**Kick-off: six-legged walking robot for school hire**

Our customer hires out teaching equipment to schools, a week or two at a time. It wants a small six-legged walking robot on which pupils aged ten and up can program a gait and watch every joint work. Units get dropped into crates, held by the legs while running, and repaired between hires by one technician.

We plan 300 a year, at a works cost of about 250 euros each.

What it must do:
- Walk on level indoor floors at 50 mm/s or more, lifting its feet over obstacles 25 mm high.
- Carry 0.2 kg of the school's own sensors on a clear, flat top at least 45 x 250 mm.
- Walk for 30 minutes on a charge. A teacher changes the batteries without tools. Schools won't accept lithium cells.
- Weigh at most 1.8 kg with batteries, without the payload.
- Fit a storage bay 500 mm long, 400 mm wide and 200 mm high, with the legs anywhere in their travel.
- Stop all motion from one switch. Without power it may sink, but its underside must stay off the floor, and it must get up again by itself.
- Take every leg being blocked at once without overloading the main supply wiring.
- Let the technician swap any leg or circuit board within 15 minutes with hand tools. No plug may fit a socket where it does damage.

Rooms are dry, at 10 to 30 °C.

We have a general workshop: milling, turning, sheet-metal cutting and folding, CNC routing, welding, 3D printing, a small moulding machine and an electronics bench. Outside suppliers cover castings, extrusions, mould tools, plating, bare circuit boards, motors, batteries and fasteners.

Please come back with a layout, the load cases behind it, and an open list of what still needs testing.

---

**What one leg has to carry**

At the limits of the brief the robot weighs 2.0 kg with its payload. The fastest gait that stays balanced stands on three feet: two end feet on one side and the middle foot on the other. That middle foot carries half the weight, about 10 N. This load sizes the lift drive. The second case is a pupil holding a leg, so every piece must also survive a stalled drive.

**Two driven axes to a leg, not three**

Three axes would let the feet run in straight lines, but need eighteen drives. Six more hobby servos at 45 g add 0.27 kg, which takes my 1.6 kg estimate past the 1.8 kg limit, and they cost money in every unit. I use two axes: the hip swings about a vertical axis and the leg lifts. The price is that the feet move on arcs, and the distance between opposite feet changes by about 18 mm in a stroke. They must scrub.

For drives I take standard 40 x 20 mm servos: 0.54 N m at stall, of which I count 70 %, 0.38 N m, as usable. Serial-bus servos would report their load, but twelve of them strain the cost aim.

**Lifting through a parallelogram**

The simplest leg is a rigid arm on the servo. The foot stands 67 mm outboard of the lift shaft, so the arm needs 10 N x 67 mm = 0.67 N m, more than stall.

Instead, upper and lower links of 50.8 mm keep the shin upright. The foot's lever is then the links' horizontal reach, 40 mm. A push strip joins an 18.6 mm horn to an 18.5 mm tail on the front upper link. In the stance its lever is 14.5 mm about the servo and 17.0 mm about the link pivot, so the servo gives 10 x 40 x 14.5 / 17.0 = 0.34 N m. The margin is small and shrinks as the body sinks, so the robot walks only near its stance height.

Links run on both faces of plate and shin, which steadies the shin against tilting fore and aft. The pivots are M3 screws in plain 3.1 mm holes with nylon washers. Ball bearings would last longer, but there are 30 such pivots in a robot and a worn link is cheap.

**What happens when the power goes**

The servos have no brakes. A wedge between the two rear links stops the travel at both ends. When switched off, the body sinks 58 mm and stands with its lowest screw heads about 21 mm off the floor. Push strip and tail are then still 29 degrees out of line, so the horn can lift the body again. On six legs that takes 0.22 N m each at 2.0 kg, before friction.

**Hips held at both ends**

A 10 N foot load 96 mm from the hip axis would bend the servo shaft if that were the only bearing. The swing servo therefore stands above the lift servo with its horn under the upper deck, and a nylon bush in the lower deck holds the other end, 64 mm below. Each bearing then takes 10 x 96 / 64 = 15 N sideways. Left and right legs pull against each other through the lower deck.

A folded strap of 1 mm aluminium carries the swing servo by its flanges. Foam tape alone would have to carry the leg's load in shear and would creep; here it is only a bed.

No post stands between the decks, so a fore-and-aft push goes into the servo shafts. A post would relieve them, but it would add screws to undo at every repair. Whether the shafts survive a drop or a held leg must be worked out before release; if not, posts go in.

**Sheet, and a router to cut it**

Three hundred robots don't pay for mould tools for ten different plastic pieces. Flat pieces do without them, so decks, plates, links and shins are PVC sheet, 6 mm thick, with 3 mm for the push strip. It is tough and coloured right through, so scratches don't show bare material. PVC gives off hydrogen chloride under a laser, so it is routed. The router also cuts the blind holes and seats that a laser can't.

Routing asks for rounded inside corners, 3.5 mm in the decks' outlines, and for depth cuts from one face. Both decks are pocketed 4 mm deep from below. That saves 29,000 mm² x 4 mm x 1.4 g/cm³, about 160 g, and leaves the top flat for the sensors.

The stop and pivot blocks sit in seats 2 mm deep in the back of the carrier plate. This makes left and right plates differ, but the seat walls take the load along the plate, and the cement holds the blocks in.

**Batteries, boards and leads**

With lithium ruled out, five NiMH AA cells give 6 V and 2 Ah for the servos. A separate 9 V block feeds the logic, so servo current doesn't pull its supply down. The pack hangs under the upper deck in a folded strap. With one thumb screw backed off, it slides out between a front and a middle leg. The 9 V block lifts out of a spring clip at the stern.

Two eight-channel servo boards and a controller hang behind the pack. Twelve stalled servos draw 12 A. The pack's connector takes 15 A, and the controller splits the supply into two fused rails of 6 A on wire good for 7 A. The servo switch cuts both rails. The fuses, power switches and current sensors exist only as circuit notes so far.

Servo plugs are keyed with three poles. The serial leads carry 9 V, and a four-pole plug of the servo plugs' kind could be pushed onto a three-pole servo header with one pole overhanging. So theirs are of another kind, with four poles 2 mm apart instead of 2.54 and headers walled all round. The pack's plug fits nothing else. Each servo lead makes one spare turn near its hip for the swing.

**Building and repairing**

Each leg is built on the bench: lift servo, blocks, links and shin, then the strapped swing servo. It is pushed onto its horn under the upper deck and held by one screw, reached through a hole in the deck. The lower deck follows with six bushes and screws, and the batteries go in last. The lower deck is also the service cover: with it off, a leg needs two plugs and one screw.

**Check against the brief**

- Speed, 50 mm/s: two strokes of 81 mm in a 2 s cycle give 81 mm/s before slip. To be tested.
- Obstacles, 25 mm: met; the foot rises 32 mm in the gait.
- Payload, 0.2 kg: not met yet within the servos' rating. At stance height a middle servo gives 0.34 N m against 0.38 before friction, but with the body only about 4 mm lower it is past its rating on three legs. Scrubbing adds up to 10 x 31.3 x 14.5 / 17.0 = 0.27 N m times the foot's friction coefficient, so a coefficient of 0.15 already uses up the margin. The lift needs a shorter horn or stronger servos.
- Flat top, 45 x 250 mm: met, 51 x 292 mm.
- 30 minutes: 2 Ah at an estimated 3 A gives 40 minutes. To be tested.
- Battery change without tools, no lithium: met, by thumb screw, spring clip and hand-pulled plugs.
- Mass, 1.8 kg: my budget is 1.4 kg, but the pieces in solid sheet add up to nearer 1.6 kg. To be weighed.
- Storage bay: met. With the legs at their worst it needs about 410 x 351 x 178 mm of the 500 x 400 x 200.
- One stop switch: the servo switch cuts both rails; to be tested on the finished controller.
- Sinking and rising: underside clear by 21 mm, met; rising to be tested with real friction.
- All legs blocked: met for the main wiring, 12 A against 15 and 6 A against 7. Single servo leads have no fuses of their own, and a servo held at stall will overheat. So the servo boards sense the current of each channel and cut off one that stays near stall, 1 A, or above it, before the servo is hot enough to burn a hand. The delay has to be found by test before release, and a leg cut off in this way stays limp until it is switched on again.
- Leg or board swap in 15 minutes: to be timed.
- Plugs: met for the sockets drawn. No servo plug fits a live 9 V socket, and the serial plugs and headers mate with no other kind in the robot. The 9 V block's plug has 3.3 mm between its ribs, too little for the 5.1 mm tongue of a servo header. The charging jack and the pupils' programming socket, not modelled yet, need plugs of their own.
- Drops into a crate: to be tested.
- Legs held while running: not shown; horn, push strip and pins must be worked out at 0.54 N m.
- Dry rooms, 10 to 30 °C: met; PVC serves to about 60 °C, NiMH cells from 0 to 40 °C.
- Works cost, 250 euros: not costed; this is due before release. Two axes to a leg, hobby servos, routed sheet and plain pivots serve it.

Other weak spots: the pivots are dry and will wear, and a running test must find their life. At full swing towards each other, neighbouring feet on one side touch, so the controller must stop each leg 25 degrees from square towards a neighbour, which is as far as the gait needs. That limit is still to be programmed. In the gait their centres stay about 40 mm apart.

design.py (build123d, millimetres) builds the pieces and their assembly, and ends with product, the parts list, where each made piece names the folder of its shop programs. Its other words: bodies: what moves as one, the first standing still; joins: how the copies of a body hold; joints: a tree, each at 0 in the pose drawn; stops: copies that meet at the end of a range; loops: pins that close a linkage; cables: drawn only; order: each copy with the way it comes from, and how far; show: about six seconds of the product at work; carries: the load of its use; yearly: how many are made in a year; spec: the ratings, loads, sizes and flows of such a product; drives: what moves each axis; tools: tool points with their payload; balances: it walks, flies, swims or balances. Part 1 of 2:

FILE: design.py
"""Six-legged walker: two decks and six parallelogram legs of routed PVC sheet, moved by twelve hobby servos."""
import math
from collections import namedtuple

from build123d import *


# ---------------------------------------------------------------- sheet and holes
SHEET, THIN_SHEET = 6, 3
INSIDE_R = 3.5  # inside corners of the outlines
PIVOT_HOLE, SCREW_HOLE, CRANK_HOLE = 3.1, 2.8, 2.1
LEAD_IN = 0.3  # chamfer at the mouth of pivot and insert holes
PILOT, PILOT_DEPTH, INSERT_HOLE, INSERT_DEPTH = 1.7, 5, 4, 4.6  # for 2.2 mm tapping screws and knurled M3 inserts
COUNTERSINK = 6.8  # ISO 10642 M3, sunk in the lever's back so that it passes the plate
WASHER, SMALL_WASHER, SIDE_PLAY = 0.5, 0.3, 0.05
HOUSING, HOUSING_PLAY, HOUSING_R = 2, 0.05, 1.6  # seats in the carrier plate's back: depth, play a side and corner

# ---------------------------------------------------------------- standard servo; heights from the top of its flanges
SERVO_L, SERVO_W, SERVO_R, SHAFT_FROM_END = 40, 20, 2, 10
SERVO_MID = SERVO_L / 2 - SHAFT_FROM_END
SERVO_DEPTH, COVER_TOP, HUMP_TOP, BOSS_TOP, SPLINE_TOP, HORN_TOP = 27, 6, 7, 8.5, 11.5, 12.7
FLANGE_L, FLANGE_W, FLANGE_T, FLANGE_R = 54, 18, 2.4, 3.5
FLANGE_HOLES, FLANGE_HOLE, FLANGE_SLOT = (48, 10), 4.2, 1.6  # the standard servo's hole pattern
SEAMS, LEAD_AT, GROMMET, GROMMET_TIP = (-21.5, -5), -22.5, (3, 6, 3.5), 4
COVER_EDGE, COVER_SLOPE = 1.2, (6, 3.5)  # the gear cover's bevel, and the length and fall of its far end
SPLINE_D, SPLINE_ROOT, SPLINE_TEETH = 5.9, 5.4, 25  # the 25-tooth servo spline
HUB_D, HUB_FOOT, CENTRE_THREAD, CENTRE_DEPTH = 9, 8.8, 2.5, 7.5
OUTPUT_GEAR, JOURNAL_D, GEAR_AT, GEAR_PLAY = (16, 3), 6, 1, 0.1  # the output gear in its case
ARM_T, ARM_HUB_D, ARM_TIP_D, ARM_STUB, CRANK = 2, 12.5, 6, 8.5, 18.6
DISC_D, DISC_T, DISC_SCREWS = 21, 2, 16
SERVO_STALL, SERVO_SPEED = 0.54, 300  # N m and degrees a second at 6 V

# ---------------------------------------------------------------- leg: u outward from the hip axis, v rearward, w up from the lift shaft
LIFT_SHAFT, UPPER_PIVOT, LOWER_PIVOT = (28, 0), (38.6, 29.7), (50.1, -8.4)
LINK, LINK_W, TAIL = 50.8, 10.5, 18.5
STRIP, STRIP_W = 27, 10
PLATE_INNER, PLATE_TOP, PLATE_BOTTOM, PLATE_MARGIN, PLATE_R = -10, 44, -14.5, 5.5, 3
WINDOW, WINDOW_R = (41, 20.5), 1.8
SHIN, SHIN_W, TOE_W, TOE_OUT = 65, 12, 8.4, 4.5  # the lower knee stands SHIN above the floor
CAP_H, CAP_WALL, CAP_SOLE, CAP_GRIP = 11.5, 0.9, 2, 0.1
SIDE_TAPE, TAPE_GAP, SERVO_GAP = (36, 17, 2), 1.5, 1  # foam tape, squeezed to its gap behind the plate; air between the two servos
STRAP_PLAY, STRAP_RELIEF, STRAP_SCREW_AT = 0.4, 0.5, (36, 15.5)  # strap round the swing servo
STRAP_WINDOW, STRAP_SLOT, STRAP_SLANT = (30, 14), (3.5, 6), (-4, 4)  # for lead clip and grommet; v and w at which its inner wall slants
STOP_HEEL, STOP_ROOM, STOP_MOUTH = 2.5, 0.5, 4.5  # stop block between the rear links, clear of link eye and servo flange
BLOCK_L, BLOCK_REAR, TENON, TENON_NECK = 19, 9, 14, 1.5  # pivot block under the lift servo
BUSH_D, BUSH_HOLE, BUSH_FLANGE, DECK_PLAY = 5, 5.2, (9, 1), 0.5  # lower hip bearing
CLIP_U, CLIP_SIZE = 2, (10, 12, 5)  # lead clip on the swing servo's back
DROP = 38  # the links slope down by this angle in the stance
SWING, LIFT_RANGE = 40, (-25, 65)  # at the servo: each way from square, and from the stance; the foot goes 11 down and 58 up
STEP_SWING, STEP_LIFT = 25, 40  # in the gait: a stride of 80, with the foot 32 above the floor

# ---------------------------------------------------------------- decks
HIP_END, HIP_MID, HIP_PITCH = 57.2, 63.5, 127
EAR, EAR_CHAMFER, EAR_R, GUSSET = 13.5, 7, 6, 12  # half width of an ear, which also reaches so far past its hip
SPINE, END_TAB, END_TAB_Y, ACCESS_HOLE = 25.5, 32, 146, 5.2
BELLY_FRONT, BELLY_REAR, TONGUE, TONGUE_Y, TONGUE_CHAMFER, STERN, STERN_Y = 38, 44.5, 32, 178, 6.5, 38, 151
POCKET_DEPTH, POCKET_R = 4, 8
UPPER_POCKETS = [(72, -140, -114), (32, -99, -25), (32, -10, 140)]
LOWER_POCKETS = [(52, -172, -138), (66, -132, -3), (78, 3, 112), (70, 128, 148)]

# ---------------------------------------------------------------- boards and batteries between the decks
BOARD_T, BOARD_HOLE, BOARD_INSET, BOARD_R = 1.6, 2.4, 3.5, 2
SPACER, SPACER_SEAT = (5, 4), (5.1, 0.5)  # across and high; each stands in a seat in the upper deck
SERVO_BOARD, SERVO_BOARD_YS = (48, 42), (13, 56.5)
CONTROLLER, CONTROLLER_Y = (48, 66), 112
PIN_UP, PIN_DOWN, CRIMP_L, CRIMP_WALL, CONTACT_GRIP = 6, 3, 10.5, 0.45, 0.03
Connector = namedtuple("Connector", "poles pitch pin hole body key base plug wire up crimp", defaults=(PIN_UP, CRIMP_L))  # body and key: from y to y, beside the pins
SIGNAL = Connector(3, 2.54, 0.64, 1.2, (-1.9, 2.9), (-2.9, -1.9), 3.2, 12.8, 1.2)  # Molex KK 254, 26 AWG, crimped on in place of the servo's unkeyed plug
LOGIC = SIGNAL._replace(poles=2)
SERIAL = Connector(4, 2, 0.5, 0.8, (-1.1, 1.7), (1.7, 2.2), 1.5, 6.5, 1.2, 3.5, 5.5)  # JST PH, 2 A, 26 AWG: it carries 9 V, and mates with no other kind here
SERIAL_SHROUD = (9.9, (-1.7, 2.8), 6)  # length, from y to y, and height
POWER = Connector(2, 3.96, 1.14, 1.7, (-4.8, 2), (2, 3.7), 3.2, 13, 1.8)  # JST VH, 7 A on 18 AWG
INLET = Connector(2, 5, 2, 1.8, (-2.6, 2.6), None, 3, 11.5, 2.4)  # XT30, 15 A, 16 AWG: the pack fits no other socket
INLET_NOSE, INLET_WALL, INLET_KEY = 5, 0.6, 1.5
CHANNEL_X, CHANNEL_PITCH = 17.5, 7
CHANNELS = [(side * CHANNEL_X, (row - 1.5) * CHANNEL_PITCH, 90 - 90 * side) for side in (1, -1) for row in range(4)]  # x, y, angle
BOARD_FEED, BOARD_LINK = (0, 16.2, 0), (0, -17, 0)
PACK_INLET, FEEDS, LINKS, LOGIC_INLET = (-17.3, -3, 0), [(-3.6, -27, 0), (5.4, -27, 0)], [(17.3, 2.5, 0), (17.3, -4.5, 0)], (19.8, 17, 90)
TOGGLES = [(-13.5, 30.5), (13.5, 30.5)]  # stop and logic switch: their levers stand out over the stern, and down is off
TOGGLE_BODY, TOGGLE_FEET, TOGGLE_LEADS, TOGGLE_PITCH, TOGGLE_HOLE = (7, 9.5, 12.7), 5.08, 16.5, 3.81, 1.85  # C&K 7101, right-angled
PACK, PACK_Y = (51, 72.5, 14.5), -62  # five AA cells side by side; with the thumb screw backed off, it slides out ahead of a middle leg
PAD, FREE_PAD, PAD_X = 2, (8, 56, 3), 20.5  # the strap squeezes the two foam pads to PAD
STRAP_T, STRAP_W, STRAP_R, STRAP_FOOT, STRAP_ROOM, STRAP_HOLE, STRAP_EDGE = 1, 16, 1, 12, 0.5, 3.4, 4.5
THUMB_HEAD, THUMB_COLLAR, STRAP_SCREW = (12, 2.5), (6, 5), 5
BLOCK_CELL, BLOCK_CELL_Y, STUD, STUD_PITCH, SNAP = (48.5, 26.5, 17.5), 120, (5.8, 2), 12.7, (4, 25, 13)  # the largest 6LR61, and its snap
HOLDER_L, HOLDER_BASE, HOLDER_JAW, HOLDER_GRIP, HOLDER_SCREWS = 28, 2.2, 1.2, 0.5, 8  # empty, its jaws close to 24.5, the width of the smallest
HOLDER_END, HOLDER_ROOM = (1.5, 18, 9), 0.3  # end stops; the block lifts over them and comes out at the stern


def polar(start, length, angle):
    return start[0] + length * math.cos(math.radians(angle)), start[1] + length * math.sin(math.radians(angle))


def bearing(start, end):
    return math.degrees(math.atan2(end[1] - start[1], end[0] - start[0]))


def meet(one, one_angle, other, other_angle):
    """Where two lines cross, each through a point at an angle."""
    swing = math.sin(math.radians(other_angle - bearing(one, other))) / math.sin(math.radians(other_angle - one_angle))
    return polar(one, math.dist(one, other) * swing, one_angle)


def link_slope(lift):
    """The links' angle above level when the horn has turned so far from the stance."""
    crank_pin = polar(LIFT_SHAFT, CRANK, CRANK_ANGLE + lift)
    span = math.dist(crank_pin, UPPER_PIVOT)
    return bearing(crank_pin, UPPER_PIVOT) - math.degrees(math.acos((span**2 + TAIL**2 - STRIP**2) / (2 * span * TAIL)))


# The linkage in the stance
UPPER_KNEE, LOWER_KNEE, TAIL_PIN = polar(UPPER_PIVOT, LINK, -DROP), polar(LOWER_PIVOT, LINK, -DROP), polar(UPPER_PIVOT, -TAIL, -DROP)
SPAN = math.dist(LIFT_SHAFT, TAIL_PIN)
CRANK_ANGLE = bearing(LIFT_SHAFT, TAIL_PIN) + math.degrees(math.acos((SPAN**2 + CRANK**2 - STRIP**2) / (2 * SPAN * CRANK)))
CRANK_PIN = polar(LIFT_SHAFT, CRANK, CRANK_ANGLE)
PIVOTS = (UPPER_PIVOT, UPPER_KNEE, LOWER_PIVOT, LOWER_KNEE)
TOE = (LOWER_KNEE[0] + TOE_OUT, LOWER_KNEE[1] - SHIN)
WINDOW_AT = (LIFT_SHAFT[0] - SERVO_MID, 0)
PLATE_HOLES = [(WINDOW_AT[0] + i * FLANGE_HOLES[0] / 2, j * FLANGE_HOLES[1] / 2) for i in (-1, 1) for j in (1, -1)]
FLANGE_SCREWS = PLATE_HOLES[:3]  # the fourth hole stays empty, beside the eye of the lower link

# The stops: the rear upper link lands 56 degrees below level, the rear lower link 32 above, 20 short of the push strip's dead point
FALL, RISE = (link_slope(lift) for lift in LIFT_RANGE)
FALL_EDGE, RISE_EDGE = polar(UPPER_PIVOT, LINK_W / 2, FALL - 90), polar(LOWER_PIVOT, LINK_W / 2, RISE + 90)
STOP_FOOT = polar(RISE_EDGE, STOP_HEEL, RISE)

# The layers of a leg, by their places along v
PLATE_BACK = -SERVO_W / 2 - TAPE_GAP
PLATE_FRONT = PLATE_BACK - SHEET
PLATE_MID = PLATE_BACK - SHEET / 2
REAR_LINK = PLATE_BACK + SIDE_PLAY + WASHER
FRONT_LINK = PLATE_FRONT - SIDE_PLAY - WASHER
LINK_FACE = FRONT_LINK - SHEET
STRIP_BACK = LINK_FACE - WASHER
STRIP_FACE = STRIP_BACK - THIN_SHEET - SIDE_PLAY
HORN_FACE = PLATE_BACK - HORN_TOP
FLANGE_BACK = PLATE_BACK + FLANGE_T
SQUARE = round(bearing((0, PLATE_MID), (TOE[0], 0)))  # at this splay a foot stands abreast of its hip: the swing servos' centre

# Heights
LIFT_Z = SHIN - LOWER_KNEE[1]
SWING_W = SERVO_W / 2 + SERVO_GAP + SERVO_DEPTH
BLOCK_W = -SERVO_W / 2 - SHEET
BUSH_L = SHEET + DECK_PLAY
UPPER_Z = LIFT_Z + SWING_W + HORN_TOP
LOWER_Z = LIFT_Z + BLOCK_W - BUSH_L
BOARD_Z = UPPER_Z + SPACER_SEAT[1] - SPACER[1]

# The servo strap: the inside of its walls, its lower and upper edge, and the tips of its feet
STRAP_INNER, STRAP_OUTER, STRAP_BACK = -SHAFT_FROM_END - STRAP_PLAY, SERVO_L - SHAFT_FROM_END, SERVO_W / 2
STRAP_LOW, STRAP_HIGH = SWING_W - SERVO_DEPTH, SWING_W - FLANGE_T
STRAP_TIPS = (WINDOW_AT[0] - WINDOW[0] / 2, STRAP_SCREW_AT[0] + STRAP_EDGE)
STRAP_MIDDLE = (SERVO_MID, (STRAP_LOW + STRAP_HIGH) / 2)
CLIP_AT = (CLIP_U, STRAP_MIDDLE[1])


class Leg(namedtuple("Leg", "name side hip y splay")):
    """One leg's place. Its splay is the angle by which its plate stands swung back from straight across."""

    def way(self, u, v, w):
        x, y = polar(polar((0, 0), u, self.splay), v, self.splay + 90)
        return Vector(self.side * x, y, w)

    def spot(self, at, v):
        return Vector(self.side * self.hip, self.y, LIFT_Z) + self.way(at[0], v, at[1])

    def facing(self, at, v, angle=0, toward=-1):
        """For a piece whose z points to the front, or with toward=1 to the rear."""
        u, w = polar((0, 0), 1, angle)
        return Location(Plane(self.spot(at, v), self.way(u, 0, w), self.way(0, toward, 0)))

    def in_plate(self, at, back=PLATE_BACK):
        """For plate, stop and shin, whose z points to the front on a right leg and to the rear on a left one."""
        return self.facing(at, back) if self.side > 0 else self.facing(at, back - SHEET, toward=1)

    def upright(self, w, u=0, v=0):
        return Location(Plane(self.spot((u, w), v), self.way(1, 0, 0), (0, 0, 1)))

    def on_deck(self, z):
        return Pos(self.side * self.hip, self.y, z)


LEGS = [
    Leg("front left", -1, HIP_END, -HIP_PITCH, -27),
    Leg("front right", 1, HIP_END, -HIP_PITCH, -25),
    Leg("middle left", -1, HIP_MID, 0, 0),
    Leg("middle right", 1, HIP_MID, 0, 2),
    Leg("rear left", -1, HIP_END, HIP_PITCH, 26),
    Leg("rear right", 1, HIP_END, HIP_PITCH, 32),
]
LEFT_LEGS, RIGHT_LEGS = LEGS[::2], LEGS[1::2]
HIPS = [(leg.side * leg.hip, leg.y) for leg in LEGS]
OVER = Rot(0, 180, 0)
UNDERSIDE = Plane(origin=(0, 0, 0), x_dir=(-1, 0, 0), z_dir=(0, 0, -1))
UP = (Align.CENTER, Align.CENTER, Align.MIN)
DOWN = (Align.CENTER, Align.CENTER, Align.MAX)


def board_holes(size):
    return [(i * (size[0] / 2 - BOARD_INSET), j * (size[1] / 2 - BOARD_INSET)) for i in (-1, 1) for j in (-1, 1)]


def pins(site, poles, pitch):
    """The pins of a connector or switch on its board, from pin 1."""
    return [polar(site, (k - (poles - 1) / 2) * pitch, site[2]) for k in range(poles)]


def toggle_pins(at):
    """A toggle's three terminals, then the two feet of its bracket."""
    return pins((at[0], at[1] - TOGGLE_LEADS, 90), 3, TOGGLE_PITCH) + pins((*at, 0), 2, TOGGLE_FEET)


BOARD_SCREWS = [(x, y0 + y) for size, y0 in [*((SERVO_BOARD, y) for y in SERVO_BOARD_YS), (CONTROLLER, CONTROLLER_Y)] for x, y in board_holes(size)]
HORN_SCREWS = [(x + i * DISC_SCREWS / 2, y) for x, y in HIPS for i in (-1, 1)]
STRAP_REACH = PACK[1] / 2 + STRAP_ROOM + STRAP_T + STRAP_FOOT
STRAP_HOLES = [(0, j * (STRAP_REACH - STRAP_EDGE)) for j in (-1, 1)]
HOLDER_HOLES = [(i * HOLDER_SCREWS / 2, 0) for i in (-1, 1)]
UPPER_PILOTS = HORN_SCREWS + BOARD_SCREWS
UPPER_INSERTS = [(x, PACK_Y + y) for x, y in STRAP_HOLES]
LOWER_INSERTS = [(0, BLOCK_CELL_Y + x) for x, _ in HOLDER_HOLES]


# ================================================================ routed pieces
def outline(corners):
    """A sketch through corners (x, y, radius)."""
    with BuildSketch() as sketch:
        with BuildLine():
            Polyline([corner[:2] for corner in corners], close=True)
        make_face()
        for x, y, radius in corners:
            if radius:
                fillet(sketch.vertices().sort_by_distance((x, y, 0))[0], radius)
    return sketch.sketch


def both_sides(half):
    return outline(half + [(-x, y, radius) for x, y, radius in reversed(half)])


def ear(hip, y):
    tip = hip + EAR
    return [(tip - EAR_CHAMFER, y - EAR, EAR_R), (tip, y - EAR + EAR_CHAMFER, EAR_R), (tip, y + EAR - EAR_CHAMFER, EAR_R), (tip - EAR_CHAMFER, y + EAR, EAR_R)]


def waist(half_width, front, rear):
    """The side of a deck between two ears, with a gusset at each."""
    front, rear = front + EAR, rear - EAR
    return [(half_width + GUSSET, front, INSIDE_R), (half_width, front + GUSSET, INSIDE_R), (half_width, rear - GUSSET, INSIDE_R), (half_width + GUSSET, rear, INSIDE_R)]


def end_tab(half_width, y):
    """From the back of the last ear to the end of the deck."""
    return [(half_width + y - HIP_PITCH - EAR, HIP_PITCH + EAR, INSIDE_R), (half_width, y, INSIDE_R)]


def pockets(sizes):
    with BuildSketch() as sketch:
        for width, start, end in sizes:
            with Locations((0, (start + end) / 2)):
                RectangleRounded(width, end - start, POCKET_R)
    return sketch.sketch


def make_upper_deck():
    rear = end_tab(END_TAB, END_TAB_Y)
    front = [(x, -y, radius) for x, y, radius in reversed(rear)]
    side = [*front, *ear(HIP_END, -HIP_PITCH), *waist(SPINE, -HIP_PITCH, 0), *ear(HIP_MID, 0), *waist(SPINE, 0, HIP_PITCH), *ear(HIP_END, HIP_PITCH), *rear]
    with BuildPart() as deck:
        extrude(both_sides(side), SHEET, dir=(0, 0, 1))
        extrude(pockets(UPPER_POCKETS), POCKET_DEPTH, mode=Mode.SUBTRACT)
        with Locations(*HIPS):
            Hole(ACCESS_HOLE / 2)
        with BuildSketch():  # for horns and boards, from below
            with Locations(*UPPER_PILOTS):
                Circle(PILOT / 2)
        extrude(amount=PILOT_DEPTH, mode=Mode.SUBTRACT)
        with Locations(*BOARD_SCREWS):  # seats of the spacers
            Cylinder(SPACER_SEAT[0] / 2, SPACER_SEAT[1], align=UP, mode=Mode.SUBTRACT)
        with Locations(UNDERSIDE), Locations(*UPPER_INSERTS):  # for the pack's strap
            CounterSinkHole(INSERT_HOLE / 2, INSERT_HOLE / 2 + LEAD_IN, INSERT_DEPTH, 90)
    return deck.part


def make_lower_deck():
    root = -HIP_PITCH - EAR
    tongue = [(TONGUE - TONGUE_CHAMFER, -TONGUE_Y, INSIDE_R), (TONGUE, TONGUE_CHAMFER - TONGUE_Y, INSIDE_R), (TONGUE, root - GUSSET, INSIDE_R), (TONGUE + GUSSET, root, INSIDE_R)]
    side = [*tongue, *ear(HIP_END, -HIP_PITCH), *waist(BELLY_FRONT, -HIP_PITCH, 0), *ear(HIP_MID, 0), *waist(BELLY_REAR, 0, HIP_PITCH), *ear(HIP_END, HIP_PITCH), *end_tab(STERN, STERN_Y)]
    with BuildPart() as deck:
        extrude(both_sides(side), SHEET, dir=(0, 0, 1))
        extrude(pockets(LOWER_POCKETS), POCKET_DEPTH, mode=Mode.SUBTRACT)
        for diameter, places in ((BUSH_HOLE, HIPS), (INSERT_HOLE, LOWER_INSERTS)):  # for the hip bushes and the logic battery's clip
            with Locations(UNDERSIDE), Locations(*places):
                CounterSinkHole(diameter / 2, diameter / 2 + LEAD_IN, counter_sink_angle=90)
    return deck.part


def stop_back(play, radius):
    """The two inboard corners of the stop block, or with play those of its seat."""
    foot = (WINDOW_AT[0] + FLANGE_L / 2 + STOP_ROOM - play, STOP_FOOT[1] - play)
    return [(*meet(foot, 90, polar(FALL_EDGE, play, FALL + 90), FALL), radius), (*foot, radius)]


def housings():
    """The seats of stop block and pivot block, each open at an edge of the plate."""
    top, foot = stop_back(HOUSING_PLAY, HOUSING_R)
    lip = meet((0, foot[1] + STOP_MOUTH), 0, top[:2], FALL)
    beyond, below = LOWER_PIVOT[0] + 2 * PLATE_MARGIN, PLATE_BOTTOM - SHEET / 2
    tenon = TENON / 2 + HOUSING_PLAY
    return [outline([top, foot, (beyond, foot[1], 0), (beyond, lip[1], 0), (*lip, 1)]),
            both_sides([(tenon, below, 0), (tenon, BLOCK_W + SHEET + HOUSING_R, HOUSING_R)])]


def make_carrier_plate():
    """For a right leg. Its back lies at z = 0."""
    slant = bearing(LOWER_PIVOT, UPPER_PIVOT)
    edge = polar(LOWER_PIVOT, PLATE_MARGIN, slant - 90)
    outer = [edge[0] + (w - edge[1]) / math.tan(math.radians(slant)) for w in (PLATE_BOTTOM, PLATE_TOP)]
    corners = [(PLATE_INNER, PLATE_BOTTOM, PLATE_R), (outer[0], PLATE_BOTTOM, PLATE_MARGIN), (outer[1], PLATE_TOP, PLATE_R), (PLATE_INNER, PLATE_TOP, PLATE_R)]
    with BuildPart() as plate:
        extrude(outline(corners), SHEET, dir=(0, 0, 1))
        with BuildSketch():  # window for a standard servo
            with Locations(WINDOW_AT):
                RectangleRounded(*WINDOW, WINDOW_R)
        extrude(amount=SHEET, mode=Mode.SUBTRACT)
        for seat in housings():
            extrude(seat, HOUSING, dir=(0, 0, 1), mode=Mode.SUBTRACT)
        with Locations(*PLATE_HOLES):
            Hole(SCREW_HOLE / 2)
        with Locations(TAIL_PIN):  # behind the lever, for the key of the tail screw
            Hole(SCREW_HOLE / 2)
        with Locations(UPPER_PIVOT, LOWER_PIVOT), Locations(UNDERSIDE):
            CounterSinkHole(PIVOT_HOLE / 2, PIVOT_HOLE / 2 + LEAD_IN, counter_sink_angle=90)
        with Locations(STRAP_SCREW_AT), Locations(UNDERSIDE):  # for the servo strap's insert
            CounterSinkHole(INSERT_HOLE / 2, INSERT_HOLE / 2 + LEAD_IN, INSERT_DEPTH, 90)
    return plate.part


def make_left_carrier_plate():
    with BuildPart() as plate:
        mirror(make_carrier_plate(), Plane.XY.offset(SHEET / 2))
    return plate.part


def make_stop_block():
    """A wedge between the two rear links: each of its slanted faces ends their travel one way."""
    nose = meet(RISE_EDGE, RISE, FALL_EDGE, FALL)
    with BuildPart() as stop:
        extrude(outline([*stop_back(0, HOUSING_R), (*STOP_FOOT, 1), (*nose, LEAD_IN)]), SHEET, dir=(0, 0, 1))
    return stop.part


def make_pivot_block():
    """Its tenon bottoms in the plate's seat, which sets the insert in line with the swing servo's shaft."""
    neck = PLATE_BACK + TENON_NECK
    side = [(TENON / 2, PLATE_BACK - HOUSING, LEAD_IN), (TENON / 2, neck, 2), (BLOCK_L / 2, neck + (BLOCK_L - TENON) / 2, 2), (BLOCK_L / 2, BLOCK_REAR, EAR_R)]
    with BuildPart() as block:
        extrude(both_sides(side), SHEET, dir=(0, 0, 1))
        with Locations((0, 0, SHEET)):
            CounterSinkHole(INSERT_HOLE / 2, INSERT_HOLE / 2 + LEAD_IN, counter_sink_angle=90)
    return block.part


def flat_bar(width, thickness, holes):
    """A strip with round ends about its first and last hole; holes are (x, diameter)."""
    first, last = holes[0][0], holes[-1][0]
    with BuildPart() as bar:
        with BuildSketch():
            with Locations(((first + last) / 2, 0)):
                SlotCenterToCenter(last - first, width)
        extrude(amount=thickness)
        for x, diameter in holes:
            with Locations((x, 0, thickness)):
                CounterSinkHole(diameter / 2, diameter / 2 + LEAD_IN, counter_sink_angle=90)
    return bar.part


def make_link():
    return flat_bar(LINK_W, SHEET, [(0, PIVOT_HOLE), (LINK, PIVOT_HOLE)])


def make_lever_link():
    with BuildPart() as lever:
        add(flat_bar(LINK_W, SHEET, [(-TAIL, PIVOT_HOLE), (0, PIVOT_HOLE), (LINK, PIVOT_HOLE)]))
        with Locations((-TAIL, 0, SHEET)):
            CounterSinkHole(PIVOT_HOLE / 2, COUNTERSINK / 2, counter_sink_angle=90)
    return lever.part


def make_push_strip():
    return flat_bar(STRIP_W, THIN_SHEET, [(0, CRANK_HOLE), (STRIP, PIVOT_HOLE)])


SHIN_HOLES = [(0, 0), (UPPER_PIVOT[0] - LOWER_PIVOT[0], UPPER_PIVOT[1] - LOWER_PIVOT[1])]


def make_shin():
    half, lean = SHIN_W / 2, bearing(*SHIN_HOLES)
    head = polar(SHIN_HOLES[1], half, lean)
    knee = polar((0, 0), half, (lean - 90) / 2)
    toe = [(TOE_OUT + i * TOE_W / 2, height - SHIN, radius) for i, height, radius in ((-1, CAP_H + 2, 20), (-1, CAP_SOLE, 1), (1, CAP_SOLE, 1), (1, CAP_H + 2, 20))]
    corners = [*toe, (*knee, 2 * half), (*polar(head, half, lean - 90), half - 0.25), (*polar(head, half, lean + 90), half - 0.25), (-knee[0], -knee[1], 2 * half)]
    with BuildPart() as shin:
        extrude(outline(corners), SHEET, dir=(0, 0, 1))
        with Locations((0, 0, SHEET)), Locations(*SHIN_HOLES):
            CounterSinkHole(PIVOT_HOLE / 2, PIVOT_HOLE / 2 + LEAD_IN, counter_sink_angle=90)
    return shin.part


# ================================================================ straps and boards
def strap_edges():
    """The free edges of the servo strap's walls, as corners (v, w, radius): the inner wall's front and rear, and the outer wall's front."""
    bend, half, grommet = STRAP_T + STRAP_R + STRAP_RELIEF, FLANGE_W / 2, SWING_W + LEAD_AT
    front, rear, outer = FLANGE_BACK + bend, STRAP_BACK - STRAP_R - STRAP_RELIEF, PLATE_BACK + bend
    low, high = grommet - STRAP_SLOT[1] / 2, grommet + STRAP_SLOT[1] / 2
    return ([(front, STRAP_HIGH, 0), (front, high, 1), (STRAP_SLOT[0], high, 1), (STRAP_SLOT[0], low, 1), (front, low, 1), (front, half, 0)],
            [(STRAP_SLANT[0], -half, 0), (rear, STRAP_SLANT[1], 2), (rear, STRAP_LOW, 0)],
            [(outer, STRAP_SCREW_AT[1] + STRAP_EDGE, 0), (outer, STRAP_HIGH, 0)])


def make_servo_strap():
    """For a right leg, in its u, v and w. The swing servo's flanges stand on its walls, and its back holds the case to the plate."""
    t, r, big, half = STRAP_T, STRAP_R, STRAP_R + STRAP_T, FLANGE_W / 2
    inner, outer, back, (inner_tip, outer_tip) = STRAP_INNER, STRAP_OUTER, STRAP_BACK, STRAP_TIPS
    front_edge, rear_edge, outer_edge = strap_edges()
    foot_top, clear = outer_edge[0][1], PLATE_BACK - t
    plan = [(inner_tip, FLANGE_BACK, 0), (inner - t, FLANGE_BACK, big), (inner - t, back + t, big), (outer + t, back + t, big), (outer + t, PLATE_BACK + t, r), (outer_tip, PLATE_BACK + t, 0),
            (outer_tip, PLATE_BACK, 0), (outer, PLATE_BACK, big), (outer, back, r), (inner, back, r), (inner, FLANGE_BACK + t, r), (inner_tip, FLANGE_BACK + t, 0)]
    rear_view = [(inner - big, -half, 0), (inner_tip, -half, BOARD_R), (inner_tip, half, BOARD_R), (inner + r, half, 0), (inner + r, STRAP_LOW, 0), (outer_tip, STRAP_LOW, STRAP_EDGE - 0.1),
                 (outer_tip, foot_top, STRAP_EDGE - 0.1), (outer + big, foot_top, 0), (outer + big, STRAP_HIGH, 0), (inner - big, STRAP_HIGH, 0)]
    trims = [(-1, [*front_edge, (clear, half, 0), (clear, STRAP_HIGH, 0)]),
             (-1, [*rear_edge, (back + big, STRAP_LOW, 0), (back + big, -half, 0)]),
             (1, [*outer_edge, (clear, STRAP_HIGH, 0), (clear, foot_top, 0)])]
    with BuildPart() as strap:
        with BuildSketch(Plane.XY.offset(-half)):
            add(outline(plan))
        extrude(amount=half + STRAP_HIGH, dir=(0, 0, 1))
        with BuildSketch(Plane.XZ):
            add(outline(rear_view))
            with Locations(STRAP_MIDDLE):
                RectangleRounded(*STRAP_WINDOW, BOARD_R, mode=Mode.SUBTRACT)
            with Locations(*FLANGE_SCREWS[:2]):
                Circle(SCREW_HOLE / 2, mode=Mode.SUBTRACT)
            with Locations(STRAP_SCREW_AT):
                Circle(STRAP_HOLE / 2, mode=Mode.SUBTRACT)
        extrude(amount=SERVO_W, both=True, mode=Mode.INTERSECT)
        for way, corners in trims:
            with BuildSketch(Plane.YZ):
                add(outline(corners))
            extrude(amount=SERVO_L, dir=(way, 0, 0), mode=Mode.SUBTRACT)
    return strap.part


def make_left_servo_strap():
    with BuildPart() as strap:
        mirror(make_servo_strap(), Plane.XZ)
    return strap.part


def make_pack_strap():
    """A hat section that draws the pack onto its two pads."""
    inner, height = PACK[1] / 2 + STRAP_ROOM, PACK[2] + PAD
    outer, big = inner + STRAP_T, STRAP_R + STRAP_T
    half = [(inner, height, STRAP_R), (inner, 0, big), (STRAP_REACH, 0, 0), (STRAP_REACH, STRAP_T, 0), (outer, STRAP_T, STRAP_R), (outer, height + STRAP_T, big)]
    with BuildPart() as hat:
        with BuildSketch(Plane.YZ):
            add(both_sides(half))
        extrude(amount=STRAP_W / 2, both=True)
        ends = hat.edges().filter_by(Axis.Z).group_by(Axis.Y)
        fillet(ends[0] + ends[-1], BOARD_R)
        with Locations(*STRAP_HOLES):
            Hole(STRAP_HOLE / 2)
    return hat.part


def bare_board(size, connectors, toggles=()):
    with BuildPart() as board:
        with BuildSketch():
            RectangleRounded(*size, BOARD_R)
        extrude(amount=BOARD_T)
        with Locations(*board_holes(size)):
            Hole(BOARD_HOLE / 2)
        for kind, sites in connectors:
            with Locations(*[pin for site in sites for pin in pins(site, kind.poles, kind.pitch)]):
                Hole(kind.hole / 2)
        for at in toggles:
            with Locations(*toggle_pins(at)):
                Hole(TOGGLE_HOLE / 2)
    return board.part


def make_servo_board():
    return bare_board(SERVO_BOARD, [(SIGNAL, CHANNELS), (SERIAL, [BOARD_LINK]), (POWER, [BOARD_FEED])])


def make_controller_board():
    return bare_board(CONTROLLER, [(SERIAL, LINKS), (INLET, [PACK_INLET]), (POWER, FEEDS), (LOGIC, [LOGIC_INLET])], TOGGLES)


# ================================================================ bought units
def make_servo():
    """Gear cover, middle case and bottom cover, about the output axis."""
    with BuildPart() as case:
        with BuildSketch(Plane.XY.offset(-SERVO_DEPTH)):
            with Locations((SERVO_MID, 0)):
                RectangleRounded(SERVO_L, SERVO_W, SERVO_R)
        extrude(amount=SERVO_DEPTH + COVER_TOP)
        chamfer(case.edges().group_by(Axis.Z)[0], 0.5)
        chamfer(case.edges().group_by(Axis.Z)[-1], COVER_EDGE)
        with BuildSketch(Plane.XZ):  # the cover slopes down behind the label
            with Locations((SERVO_L - SHAFT_FROM_END, COVER_TOP)):
                Polygon((-COVER_SLOPE[0], 0), (0, -COVER_SLOPE[1]), (0, 0), align=None)
        extrude(amount=SERVO_W, both=True, mode=Mode.SUBTRACT)
        for height in SEAMS:
            with BuildSketch(Plane.XY.offset(height)):
                with Locations((SERVO_MID, 0)):
                    Rectangle(SERVO_L + 1, SERVO_W + 1)
                    RectangleRounded(SERVO_L - 0.5, SERVO_W - 0.5, SERVO_R - 0.25, mode=Mode.SUBTRACT)
            extrude(amount=0.3, mode=Mode.SUBTRACT)
        with BuildSketch():  # flanges with their open holes
            with Locations((SERVO_MID, 0)):
                RectangleRounded(FLANGE_L, FLANGE_W, FLANGE_R)
                with GridLocations(*FLANGE_HOLES, 2, 2):
                    Circle(FLANGE_HOLE / 2, mode=Mode.SUBTRACT)
                with GridLocations(FLANGE_L, FLANGE_HOLES[1], 2, 2):
                    Rectangle(FLANGE_L - FLANGE_HOLES[0], FLANGE_SLOT, mode=Mode.SUBTRACT)
        extrude(amount=-FLANGE_T)
        with BuildSketch(Plane.XY.offset(COVER_TOP)):  # humps over the output gear and the gear pin
            Circle(8.5)
            with Locations((7.5, 0)):
                Circle(4)
        extrude(amount=HUMP_TOP - COVER_TOP)
        Cylinder(5.5, BOSS_TOP, align=UP)
        with Locations((17.5, 0, COVER_TOP)):  # recess of the label
            Box(11, 17, 0.3, align=DOWN, mode=Mode.SUBTRACT)
        with BuildSketch(Plane.XY.offset(LEAD_AT)):  # tapered grommet
            with Locations((-SHAFT_FROM_END, 0)):
                Polygon((0, GROMMET[1] / 2), (-GROMMET[0], GROMMET_TIP / 2), (-GROMMET[0], -GROMMET_TIP / 2), (0, -GROMMET[1] / 2), align=None)
        extrude(amount=GROMMET[2] / 2, both=True)
        with Locations((SERVO_MID, 0, -SERVO_DEPTH)):  # the four case screws
            with GridLocations(SERVO_L - 6, SERVO_W - 6, 2, 2):
                Cylinder(2, 1.5, align=UP, mode=Mode.SUBTRACT)
                with Locations((0, 0, 0.3)):
                    Cylinder(1.6, 1.2, align=UP)
        with Locations((0, 0, GEAR_AT - GEAR_PLAY / 2)):  # bearing of the output gear
            Cylinder((JOURNAL_D + GEAR_PLAY) / 2, BOSS_TOP, align=UP, mode=Mode.SUBTRACT)
            Cylinder(OUTPUT_GEAR[0] / 2 + GEAR_PLAY, OUTPUT_GEAR[1] + GEAR_PLAY, align=UP, mode=Mode.SUBTRACT)
    return case.part


def spline(play=0):
    with BuildSketch() as teeth:
        Polygon(*[polar((0, 0), ((SPLINE_D, SPLINE_ROOT)[k % 2] + play) / 2, k * 180 / SPLINE_TEETH) for k in range(2 * SPLINE_TEETH)], align=None)
    return teeth.sketch


def make_servo_output():
    with BuildPart() as output:
        with Locations((0, 0, GEAR_AT)):
            Cylinder(OUTPUT_GEAR[0] / 2, OUTPUT_GEAR[1], align=UP)
            Cylinder(JOURNAL_D / 2, HUB_FOOT - GEAR_AT, align=UP)
        with BuildSketch(Plane.XY.offset(HUB_FOOT)):
            add(spline())
        extrude(amount=SPLINE_TOP - HUB_FOOT)
        with Locations((0, 0, SPLINE_TOP)):
            Hole(CENTRE_THREAD / 2, CENTRE_DEPTH)
    return output.part


def horn(plan, thickness):
    with BuildPart() as piece:
        with BuildSketch(Plane.XY.offset(HORN_TOP)):
            add(plan)
        extrude(amount=-thickness)
        with Locations((0, 0, HUB_FOOT)):
            Cylinder(HUB_D / 2, HORN_TOP - HUB_FOOT, align=UP)
        with BuildSketch(Plane.XY.offset(HUB_FOOT)):
            add(spline(0.02))
        extrude(amount=SPLINE_TOP - HUB_FOOT, mode=Mode.SUBTRACT)
        with Locations((0, 0, HUB_FOOT)):
            Cone(SPLINE_D / 2 + LEAD_IN, SPLINE_D / 2 - LEAD_IN, 2 * LEAD_IN, align=UP, mode=Mode.SUBTRACT)
        Hole(CENTRE_THREAD / 2 + 0.1)
    return piece.part


def make_lift_horn():
    root, tip = ARM_HUB_D / 2 - 0.7, ARM_TIP_D / 2
    with BuildSketch() as plan:
        add(outline([(CRANK + tip, -tip, tip - 0.3), (CRANK + tip, tip, tip - 0.3), (0, root, 0), (-ARM_STUB - tip, tip + 1, 3), (-ARM_STUB - tip, -tip - 1, 3), (0, -root, 0)][::-1]))
        Circle(ARM_HUB_D / 2)
        RectangleRounded(5, ARM_HUB_D + 1, 1)
        with Locations((CRANK, 0)):
            Circle(1, mode=Mode.SUBTRACT)
        with Locations((-ARM_STUB, 0), *[(CRANK - 3.2 * k, 0) for k in (1, 2, 3)]):
            Circle(0.65, mode=Mode.SUBTRACT)
    return horn(plan.sketch, ARM_T)


def make_swing_horn():
    with BuildSketch() as plan:
        Circle(DISC_D / 2)
        with PolarLocations(DISC_SCREWS / 2, 4):
            Circle(1.15, mode=Mode.SUBTRACT)
    return horn(plan.sketch, DISC_T)


def make_foot_cap():
    """A round vinyl cap, as stretched over the toe."""
    with BuildPart() as cap:
        with BuildSketch():
            RectangleRounded(TOE_W + 2 * CAP_WALL, SHEET + 2 * CAP_WALL + 0.5, 2.5)
        extrude(amount=CAP_H)
        fillet(cap.edges().group_by(Axis.Z)[0], 2.2)
        with Locations((0, 0, CAP_SOLE)):
            Box(TOE_W - CAP_GRIP, SHEET - CAP_GRIP, CAP_H, align=UP, mode=Mode.SUBTRACT)
    return cap.part


def make_pivot_bush():
    with BuildPart() as bush:
        Cylinder(BUSH_D / 2, BUSH_L, align=UP)
        chamfer(bush.edges().group_by(Axis.Z)[-1], 0.3)
        Cylinder(BUSH_FLANGE[0] / 2, BUSH_FLANGE[1], align=DOWN)
        Hole(PIVOT_HOLE / 2)
    return bush.part


def make_lead_clip():
    length, width, height = CLIP_SIZE
    with BuildPart() as clip:
        Box(length, width, 1, align=UP)
        Box(length / 2, width - 3, height, align=UP)
        with Locations((0, 0, 1)):
            Box(length, width - 5.5, height - 2, align=UP, mode=Mode.SUBTRACT)
    return clip.part


def slab(length, width, height, radius=0):
    with BuildPart() as piece:
        Box(length, width, height, align=UP)
        if radius:
            fillet(piece.edges().filter_by(Axis.X), radius)
    return piece.part


def make_servo_pack():
    with BuildPart() as pack:
        with BuildSketch(Plane.YZ):
            with Locations((0, PACK[2] / 2)):
                SlotOverall(*PACK[1:])
        extrude(amount=PACK[0] / 2, both=True)
    return pack.part


def make_battery_clip():
    """Two springy jaws and two end stops on a base with sunk screws. The jaws lean in, and press on the cell."""
    root, tip, top = BLOCK_CELL[1] / 2 + 0.2, BLOCK_CELL[1] / 2 - HOLDER_GRIP, HOLDER_BASE + BLOCK_CELL[2]
    jaw = [(root, HOLDER_BASE, 1), (tip, top - 2, 0), (tip - 0.5, top - 0.3, 0), (tip + 1.3, top + 2, 0), (tip + 0.8 + HOLDER_JAW, top + 2, 0), (tip + HOLDER_JAW, top - 2, 0), (root + HOLDER_JAW, 0, 1)]
    room = BLOCK_CELL[0] - STUD[1] + SNAP[0] + 2 * HOLDER_ROOM
    with BuildPart() as clip:
        with BuildSketch(Plane.YZ):
            add(both_sides(jaw[::-1]))
        extrude(amount=HOLDER_L / 2, both=True)
        with Locations((SNAP[0] / 2, 0)):
            Box(room, HOLDER_END[1], HOLDER_BASE, align=UP)
            with GridLocations(room + HOLDER_END[0], 1, 2, 1):
                Box(*HOLDER_END, align=UP)
        with Locations((0, 0, HOLDER_BASE)), Locations(*HOLDER_HOLES):
            CounterSinkHole(STRAP_HOLE / 2, COUNTERSINK / 2, counter_sink_angle=90)
    return clip.part


def make_battery_snap():
    """Its two press studs sit on the terminals of the 9 V block."""
    with BuildPart() as snap:
        with BuildSketch(Plane.YZ):
            SlotOverall(*SNAP[1:])
        extrude(amount=SNAP[0])
        with BuildSketch(Plane.YZ):
            with GridLocations(STUD_PITCH, 1, 2, 1):
                Circle((STUD[0] - CONTACT_GRIP) / 2)
        extrude(amount=STUD[1], mode=Mode.SUBTRACT)
    return snap.part


def make_logic_battery():
    length, width, height = BLOCK_CELL
    with BuildPart() as block:
        add(slab(length - STUD[1], width, height, 2))
        with BuildSketch(Plane.YZ.offset((length - STUD[1]) / 2)):
            with Locations((0, height / 2)), GridLocations(STUD_PITCH, 1, 2, 1):
                Circle(STUD[0] / 2)
        extrude(amount=STUD[1])
    return block.part


def header(kind):
    """The base of a header, with a tongue on one side that keys the plug."""
    with BuildPart() as piece:
        with Locations((0, sum(kind.body) / 2)):
            Box(kind.poles * kind.pitch, kind.body[1] - kind.body[0], kind.base, align=UP)
        with Locations((0, sum(kind.key) / 2)):
            Box((kind.poles - 1) * kind.pitch, kind.key[1] - kind.key[0], kind.base + kind.up, align=UP)
        with GridLocations(kind.pitch, 1, kind.poles, 1):
            Box(kind.pin - CONTACT_GRIP, kind.pin - CONTACT_GRIP, kind.base, align=UP, mode=Mode.SUBTRACT)
    return piece.part


def make_serial_header():
    """Its walls stand round the plug, with a groove for each of the plug's ribs, and keep every other kind out."""
    length, (front, back), height = SERIAL_SHROUD
    inside = SERIAL.poles * SERIAL.pitch
    with BuildPart() as piece:
        with Locations((0, (front + back) / 2)):
            Box(length, back - front, height, align=UP)
        with Locations((0, sum(SERIAL.body) / 2, SERIAL.base)):
            Box(inside + 2 * SIDE_PLAY, SERIAL.body[1] - SERIAL.body[0], height, align=UP, mode=Mode.SUBTRACT)
        with Locations((0, sum(SERIAL.key) / 2, SERIAL.base)), GridLocations(inside - 0.9, 1, 2, 1):
            Box(0.9 + 2 * SIDE_PLAY, SERIAL.key[1] - SERIAL.key[0] + 0.3, height, align=UP, mode=Mode.SUBTRACT)
        with GridLocations(SERIAL.pitch, 1, SERIAL.poles, 1):
            Box(SERIAL.pin - CONTACT_GRIP, SERIAL.pin - CONTACT_GRIP, SERIAL.base, align=UP, mode=Mode.SUBTRACT)
    return piece.part


def header_pin(kind):
    with BuildPart() as piece:
        with Locations((0, 0, -PIN_DOWN)):
            Box(kind.pin, kind.pin, PIN_DOWN + kind.base + kind.up, align=UP)
    return piece.part


def plug(kind):
    """A crimp housing whose two ribs pass either side of the header's tongue."""
    length, cavity = kind.poles * kind.pitch, kind.pin + 2 * CRIMP_WALL - CONTACT_GRIP
    with BuildPart() as piece:
        with Locations((0, 0, kind.base)):
            with Locations((0, sum(kind.body) / 2)):
                Box(length, kind.body[1] - kind.body[0] - 0.1, kind.plug, align=UP)
            with Locations((0, sum(kind.key) / 2)), GridLocations(length - 0.9, 1, 2, 1):
                Box(0.9, kind.key[1] - kind.key[0] + 0.2, kind.plug, align=UP)
            with GridLocations(kind.pitch, 1, kind.poles, 1):
                Box(cavity, cavity, kind.plug, align=UP, mode=Mode.SUBTRACT)
    return piece.part


def crimp(kind):
    """The socket contact on the end of a wire."""
    with BuildPart() as piece:
        with Locations((0, 0, kind.base)):
            Box(kind.pin + 2 * CRIMP_WALL, kind.pin + 2 * CRIMP_WALL, kind.crimp, align=UP)
            Box(kind.pin - CONTACT_GRIP, kind.pin - CONTACT_GRIP, kind.up + 0.5, align=UP, mode=Mode.SUBTRACT)
    return piece.part


def inlet_outline(inset):
    """The XT30's section, keyed by two bevels at its minus end."""
    y = INLET.body[1] - inset
    x = INLET.pitch / 2 + y
    return outline([(x, -y, 0), (x, y, 0), (INLET_KEY - x, y, 0), (-x, y - INLET_KEY, 0), (-x, INLET_KEY - y, 0), (INLET_KEY - x, -y, 0)])


def make_inlet_header():
    with BuildPart() as piece:
        extrude(inlet_outline(0), INLET.base + INLET_NOSE, dir=(0, 0, 1))
        with BuildSketch(Plane.XY.offset(INLET.base)):
            add(inlet_outline(INLET_WALL))
        extrude(amount=INLET_NOSE, mode=Mode.SUBTRACT)
        with GridLocations(INLET.pitch, 1, INLET.poles, 1):
            Hole((INLET.pin - CONTACT_GRIP) / 2)
    return piece.part


def make_inlet_plug():
    with BuildPart() as piece:
        for inset, start in ((INLET_WALL + SIDE_PLAY, 0), (0, INLET_NOSE)):
            with BuildSketch(Plane.XY.offset(INLET.base + start)):
                add(inlet_outline(inset))
            extrude(amount=INLET.plug - start)
        with GridLocations(INLET.pitch, 1, INLET.poles, 1):
            Hole((INLET.pin - CONTACT_GRIP) / 2 + CRIMP_WALL)
    return piece.part


def make_inlet_pin():
    with BuildPart() as piece:
        Cylinder(INLET.pin / 2, INLET.base + INLET_NOSE - 0.5, align=UP)
        Cylinder(INLET.hole / 2 - 0.1, PIN_DOWN, align=DOWN)
    return piece.part


def make_inlet_contact():
    with BuildPart() as piece:
        with Locations((0, 0, INLET.base)):
            Cylinder(INLET.pin / 2 + CRIMP_WALL, CRIMP_L, align=UP)
            Cylinder((INLET.pin - CONTACT_GRIP) / 2, INLET_NOSE, align=UP, mode=Mode.SUBTRACT)
    return piece.part


def make_toggle_switch():
    """Switched on. It stands on the two feet of its bracket, which take the push on the lever, and its terminals are bent down behind."""
    width, depth, height = TOGGLE_BODY
    spots, shaft = toggle_pins((0, 0)), Pos(0, 0, height / 2) * Rot(-90, 0, 0)
    with BuildPart() as switch:
        with Locations((0, 1 - depth / 2)):
            Box(width, depth, height, align=UP)
        with Locations(shaft):
            Cylinder(3, 8, align=UP)
            with Locations(Pos(0, 0, 6.5) * Rot(-12, 0, 0)):
                Cone(1.2, 1.5, 12, align=UP)
        for (_, y), level in zip(spots, (0.85, 0.5, 0.15)):
            with Locations((0, y, level * height)):
                Box(1.3, 0.8, level * height + PIN_DOWN, align=DOWN)
                Box(1.3, -y, 0.8, align=(Align.CENTER, Align.MIN, Align.MAX))
        with Locations(*spots[3:]):
            Box(1.3, 0.8, PIN_DOWN, align=DOWN)
    return switch.part


def pan_screw(d, length, head, height, point=0):
    """ISO 7045, or with a point a tapping screw."""
    tip = [(0.2, -length), (d / 2, point - length)] if point else [(0.38 * d, -length), (d / 2, 0.12 * d - length)]
    with BuildPart() as screw:
        with BuildSketch(Plane.XZ):
            with BuildLine():
                Polyline((0.29 * head, height), (0, height), (0, -length), *tip, (d / 2, 0), (head / 2, 0), (head / 2, 0.42 * height))
                RadiusArc((head / 2, 0.42 * height), (0.29 * head, height), -0.8 * height)
            make_face()
        revolve(axis=Axis.Z)
        with Locations((0, 0, height)), PolarLocations(0, 2, angular_range=180):
            Box(0.5 * head, 0.12 * head, height / 2, align=DOWN, mode=Mode.SUBTRACT)
    return screw.part


def sunk_screw(length):
    """ISO 10642 M3."""
    with BuildPart() as screw:
        with BuildSketch(Plane.XZ):
            Polygon((0, 0), (0, -length), (1.2, -length), (1.5, 0.3 - length), (1.5, -1.86), (3.36, 0), align=None)
        revolve(axis=Axis.Z)
        with BuildSketch():
            RegularPolygon(1, 6, major_radius=False)
        extrude(amount=-1.3, mode=Mode.SUBTRACT)
    return screw.part


def make_thumb_screw():
    """DIN 464 M3."""
    with BuildPart() as screw:
        Cylinder(1.5, STRAP_SCREW, align=DOWN)
        chamfer(screw.edges().group_by(Axis.Z)[0], 0.3)
        Cylinder(THUMB_COLLAR[0] / 2, THUMB_COLLAR[1], align=UP)
        with BuildSketch(Plane.XY.offset(THUMB_COLLAR[1])):
            Circle(THUMB_HEAD[0] / 2)
            with PolarLocations(THUMB_HEAD[0] / 2, 24):
                Circle(0.4, mode=Mode.SUBTRACT)
        extrude(amount=THUMB_HEAD[1])
    return screw.part


def nut(d, flats, height, collar=0):
    """ISO 4032, or ISO 10511 with the collar that holds its nylon ring."""
    with BuildPart() as piece:
        with BuildSketch():
            RegularPolygon(flats / 2, 6, major_radius=False)
        extrude(amount=height)
        if collar:
            with Locations((0, 0, height)):
                Cone(0.47 * flats, 0.4 * flats, collar, align=UP)
        Hole(d / 2)
    return piece.part


def ring(bore, outside, height, align=UP):
    with BuildPart() as piece:
        Cylinder(outside / 2, height, align=align)
        Hole(bore / 2)
    return piece.part


# ================================================================ places of the electrics
SERVO_BOARDS = [Pos(0, y, BOARD_Z) * OVER for y in SERVO_BOARD_YS]
CONTROLLER_AT = Pos(0, CONTROLLER_Y, BOARD_Z) * OVER
PACK_AT = Pos(0, PACK_Y, UPPER_Z) * OVER
BLOCK_CELL_AT = Pos(0, BLOCK_CELL_Y, LOWER_Z + SHEET) * Rot(0, 0, 90)
SNAP_AT = BLOCK_CELL_AT * Pos((BLOCK_CELL[0] - STUD[1]) / 2, 0, HOLDER_BASE + BLOCK_CELL[2] / 2)


def on(board, site):
    return board * Pos(site[0], site[1], BOARD_T) * Rot(0, 0, site[2])


SIGNAL_SOCKETS = [on(board, site) for board in SERVO_BOARDS for site in CHANNELS]
SERIAL_SOCKETS = [on(board, BOARD_LINK) for board in SERVO_BOARDS] + [on(CONTROLLER_AT, site) for site in LINKS]
POWER_SOCKETS = [on(board, BOARD_FEED) for board in SERVO_BOARDS] + [on(CONTROLLER_AT, site) for site in FEEDS]
LOGIC_SOCKET, PACK_SOCKET = on(CONTROLLER_AT, LOGIC_INLET), on(CONTROLLER_AT, PACK_INLET)
LEG_SOCKETS = [(0, 1), (4, 5), (3, 2), (12, 13), (11, 10), (15, 14)]  # swing and lift of each leg
PLUGGED = [k for pair in LEG_SOCKETS for k in pair]
Contact = namedtuple("Contact", "place header plug")


def contacts(kind, name, sockets, plugged=range(4)):
    """Every pole of these sockets, with its header and the plug on it, if there is one."""
    return [Contact(socket * Pos(x, y), f"{name} header-{k + 1}", f"{name} plug-{plugged.index(k) + 1}" if k in plugged else None)
            for k, socket in enumerate(sockets) for x, y in pins((0, 0, 0), kind.poles, kind.pitch)]


SIGNAL_CONTACTS = contacts(SIGNAL, "Signal", SIGNAL_SOCKETS, PLUGGED) + contacts(LOGIC, "Logic", [LOGIC_SOCKET])
SERIAL_CONTACTS = contacts(SERIAL, "Serial", SERIAL_SOCKETS)
POWER_CONTACTS, INLET_CONTACTS = contacts(POWER, "Power", POWER_SOCKETS), contacts(INLET, "Inlet", [PACK_SOCKET])
WASHER_LAYERS = (REAR_LINK, FRONT_LINK + WASHER)

if __name__ == "__main__":
    plate, block, lever, link, strip, shin = make_carrier_plate(), make_pivot_block(), make_lever_link(), make_link(), make_push_strip(), make_shin()
    left_plate, stop, strap, left_strap = make_left_carrier_plate(), make_stop_block(), make_servo_strap(), make_left_servo_strap()
    servo, output, lift_horn, swing_horn = make_servo(), make_servo_output(), make_lift_horn(), make_swing_horn()

    cap, bush, clip, toggle, servo_board = make_foot_cap(), make_pivot_bush(), make_lead_clip(), make_toggle_switch(), make_servo_board()
    side_tape, pad = slab(*SIDE_TAPE), slab(*FREE_PAD)
    pivot_screw, hip_screw, crank_screw = pan_screw(3, 25, 5.6, 2.4), pan_screw(3, 12, 5.6, 2.4), pan_screw(2, 8, 4, 1.6)
    flange_screw, centre_screw, flange_washer = pan_screw(2.5, 14, 5, 2.1), pan_screw(2.5, 8, 5, 2.1), ring(2.7, 6, WASHER)
    horn_screw, board_screw = (pan_screw(2.2, length, 4.2, 1.8, 1.8) for length in (6.5, 9.5))
    strap_screw, clip_screw = pan_screw(3, STRAP_SCREW, 5.6, 2.4), sunk_screw(8)
    tail_screw, locknut, flange_nut, crank_nut = sunk_screw(16), nut(3, 5.5, 2.4, 1.6), nut(2.5, 5, 2, 0.75), nut(2, 4, 1.6)
    washer, small_washer, insert, spacer = ring(3.2, 7, WASHER), ring(2.2, 5, SMALL_WASHER), ring(3, INSERT_HOLE, 4, DOWN), ring(BOARD_HOLE, *SPACER)
    signal_header, signal_plug, power_header, power_plug = header(SIGNAL), plug(SIGNAL), header(POWER), plug(POWER)
    signal_pin, signal_crimp, power_pin, power_crimp = header_pin(SIGNAL), crimp(SIGNAL), header_pin(POWER), crimp(POWER)
    serial_header, serial_plug, serial_pin, serial_crimp = make_serial_header(), plug(SERIAL), header_pin(SERIAL), crimp(SERIAL)
    inlet_pin, inlet_contact = make_inlet_pin(), make_inlet_contact()

    assembly = Compound(children=[
        Pos(0, 0, UPPER_Z) * make_upper_deck(),  # Upper deck-1
        Pos(0, 0, LOWER_Z) * make_lower_deck(),  # Lower deck-1
        *[leg.in_plate((0, 0)) * plate for leg in RIGHT_LEGS],  # Carrier plate
        *[leg.in_plate((0, 0)) * left_plate for leg in LEFT_LEGS],  # Left carrier plate
        *[leg.in_plate((0, 0), PLATE_BACK - HOUSING + SHEET) * stop for leg in LEGS],  # Stop block
        *[leg.upright(BLOCK_W + SHEET) * Rot(0, 0, 90 - 90 * leg.side) * OVER * block for leg in LEGS],  # Pivot block
        *[leg.facing(UPPER_PIVOT, LINK_FACE, -DROP, toward=1) * lever for leg in LEGS],  # Lever link
        *[leg.facing(at, v, -DROP) * link for leg in LEGS for at, v in ((UPPER_PIVOT, REAR_LINK + SHEET), (LOWER_PIVOT, REAR_LINK + SHEET), (LOWER_PIVOT, FRONT_LINK))],  # Link
        *[leg.facing(CRANK_PIN, STRIP_BACK, bearing(CRANK_PIN, TAIL_PIN)) * strip for leg in LEGS],  # Push strip
        *[leg.in_plate(LOWER_KNEE) * shin for leg in LEGS],  # Shin
        *[leg.upright(TOE[1], TOE[0], PLATE_MID) * cap for leg in LEGS],  # Foot cap
        *[leg.upright(SWING_W) * servo for leg in LEGS],  # Swing servo
        *[leg.on_deck(UPPER_Z - HORN_TOP) * output for leg in LEGS],  # Swing servo output
        *[leg.on_deck(UPPER_Z - HORN_TOP) * swing_horn for leg in LEGS],  # Swing horn
        *[leg.facing(LIFT_SHAFT, PLATE_BACK, 180) * servo for leg in LEGS],  # Lift servo
        *[leg.facing(LIFT_SHAFT, PLATE_BACK, CRANK_ANGLE) * output for leg in LEGS],  # Lift servo output
        *[leg.facing(LIFT_SHAFT, PLATE_BACK, CRANK_ANGLE) * lift_horn for leg in LEGS],  # Lift horn
        *[at * centre_screw for leg in LEGS for at in (leg.on_deck(UPPER_Z), leg.facing(LIFT_SHAFT, HORN_FACE))],  # Centre screw
        *[leg.facing((SERVO_MID, SWING_W + sum(SEAMS) / 2), PLATE_BACK, toward=1) * side_tape for leg in LEGS],  # Side tape
        *[leg.upright(0) * strap for leg in RIGHT_LEGS],  # Servo strap
        *[leg.upright(0) * left_strap for leg in LEFT_LEGS],  # Left servo strap
        *[leg.facing(STRAP_SCREW_AT, PLATE_BACK, toward=1) * insert for leg in LEGS],  # Carrier insert
        *[leg.facing(STRAP_SCREW_AT, PLATE_BACK + STRAP_T, toward=1) * strap_screw for leg in LEGS],  # Carrier screw
        *[leg.facing(CLIP_AT, SERVO_W / 2, toward=1) * clip for leg in LEGS],  # Lead clip
        *[leg.facing(at, PLATE_FRONT) * flange_screw for leg in LEGS for at in FLANGE_SCREWS],  # Flange screw
        *[leg.facing(FLANGE_SCREWS[2], FLANGE_BACK, toward=1) * flange_washer for leg in LEGS],  # Flange washer
        *[leg.facing(at, FLANGE_BACK + under, 90, toward=1) * flange_nut for leg in LEGS for at, under in zip(FLANGE_SCREWS, (STRAP_T, STRAP_T, WASHER))],  # Flange nut
        *[leg.facing(at, LINK_FACE) * pivot_screw for leg in LEGS for at in PIVOTS],  # Pivot screw
        *[leg.facing(at, REAR_LINK + SHEET, toward=1) * locknut for leg in LEGS for at in PIVOTS],  # Pivot nut
        *[leg.facing(at, v) * washer for leg in LEGS for v in WASHER_LAYERS for at in PIVOTS],  # Pivot washer
        *[leg.facing(TAIL_PIN, FRONT_LINK, toward=1) * tail_screw for leg in LEGS],  # Tail screw
        *[leg.facing(TAIL_PIN, LINK_FACE) * washer for leg in LEGS],  # Tail washer
        *[leg.facing(TAIL_PIN, STRIP_FACE) * locknut for leg in LEGS],  # Tail nut
        *[leg.facing(CRANK_PIN, STRIP_FACE) * crank_screw for leg in LEGS],  # Crank screw
        *[leg.facing(CRANK_PIN, HORN_FACE) * small_washer for leg in LEGS],  # Crank washer
        *[leg.facing(CRANK_PIN, HORN_FACE + ARM_T, toward=1) * crank_nut for leg in LEGS],  # Crank nut
        *[leg.upright(BLOCK_W) * OVER * insert for leg in LEGS],  # Pivot insert
        *[leg.upright(BLOCK_W - BUSH_L) * bush for leg in LEGS],  # Pivot bush
        *[leg.upright(BLOCK_W - BUSH_L - BUSH_FLANGE[1]) * OVER * hip_screw for leg in LEGS],  # Hip screw
        *[Pos(x, y, UPPER_Z - DISC_T) * OVER * horn_screw for x, y in HORN_SCREWS],  # Horn screw
        *[at * servo_board for at in SERVO_BOARDS],  # Servo board
        CONTROLLER_AT * make_controller_board(),  # Controller board-1
        *[Pos(x, y, BOARD_Z) * spacer for x, y in BOARD_SCREWS],  # Spacer
        *[Pos(x, y, BOARD_Z - BOARD_T) * OVER * board_screw for x, y in BOARD_SCREWS],  # Board screw
        *[at * signal_header for at in SIGNAL_SOCKETS],  # Signal header
        *[SIGNAL_SOCKETS[k] * signal_plug for k in PLUGGED],  # Signal plug
        *[at * serial_header for at in SERIAL_SOCKETS],  # Serial header
        *[at * serial_plug for at in SERIAL_SOCKETS],  # Serial plug
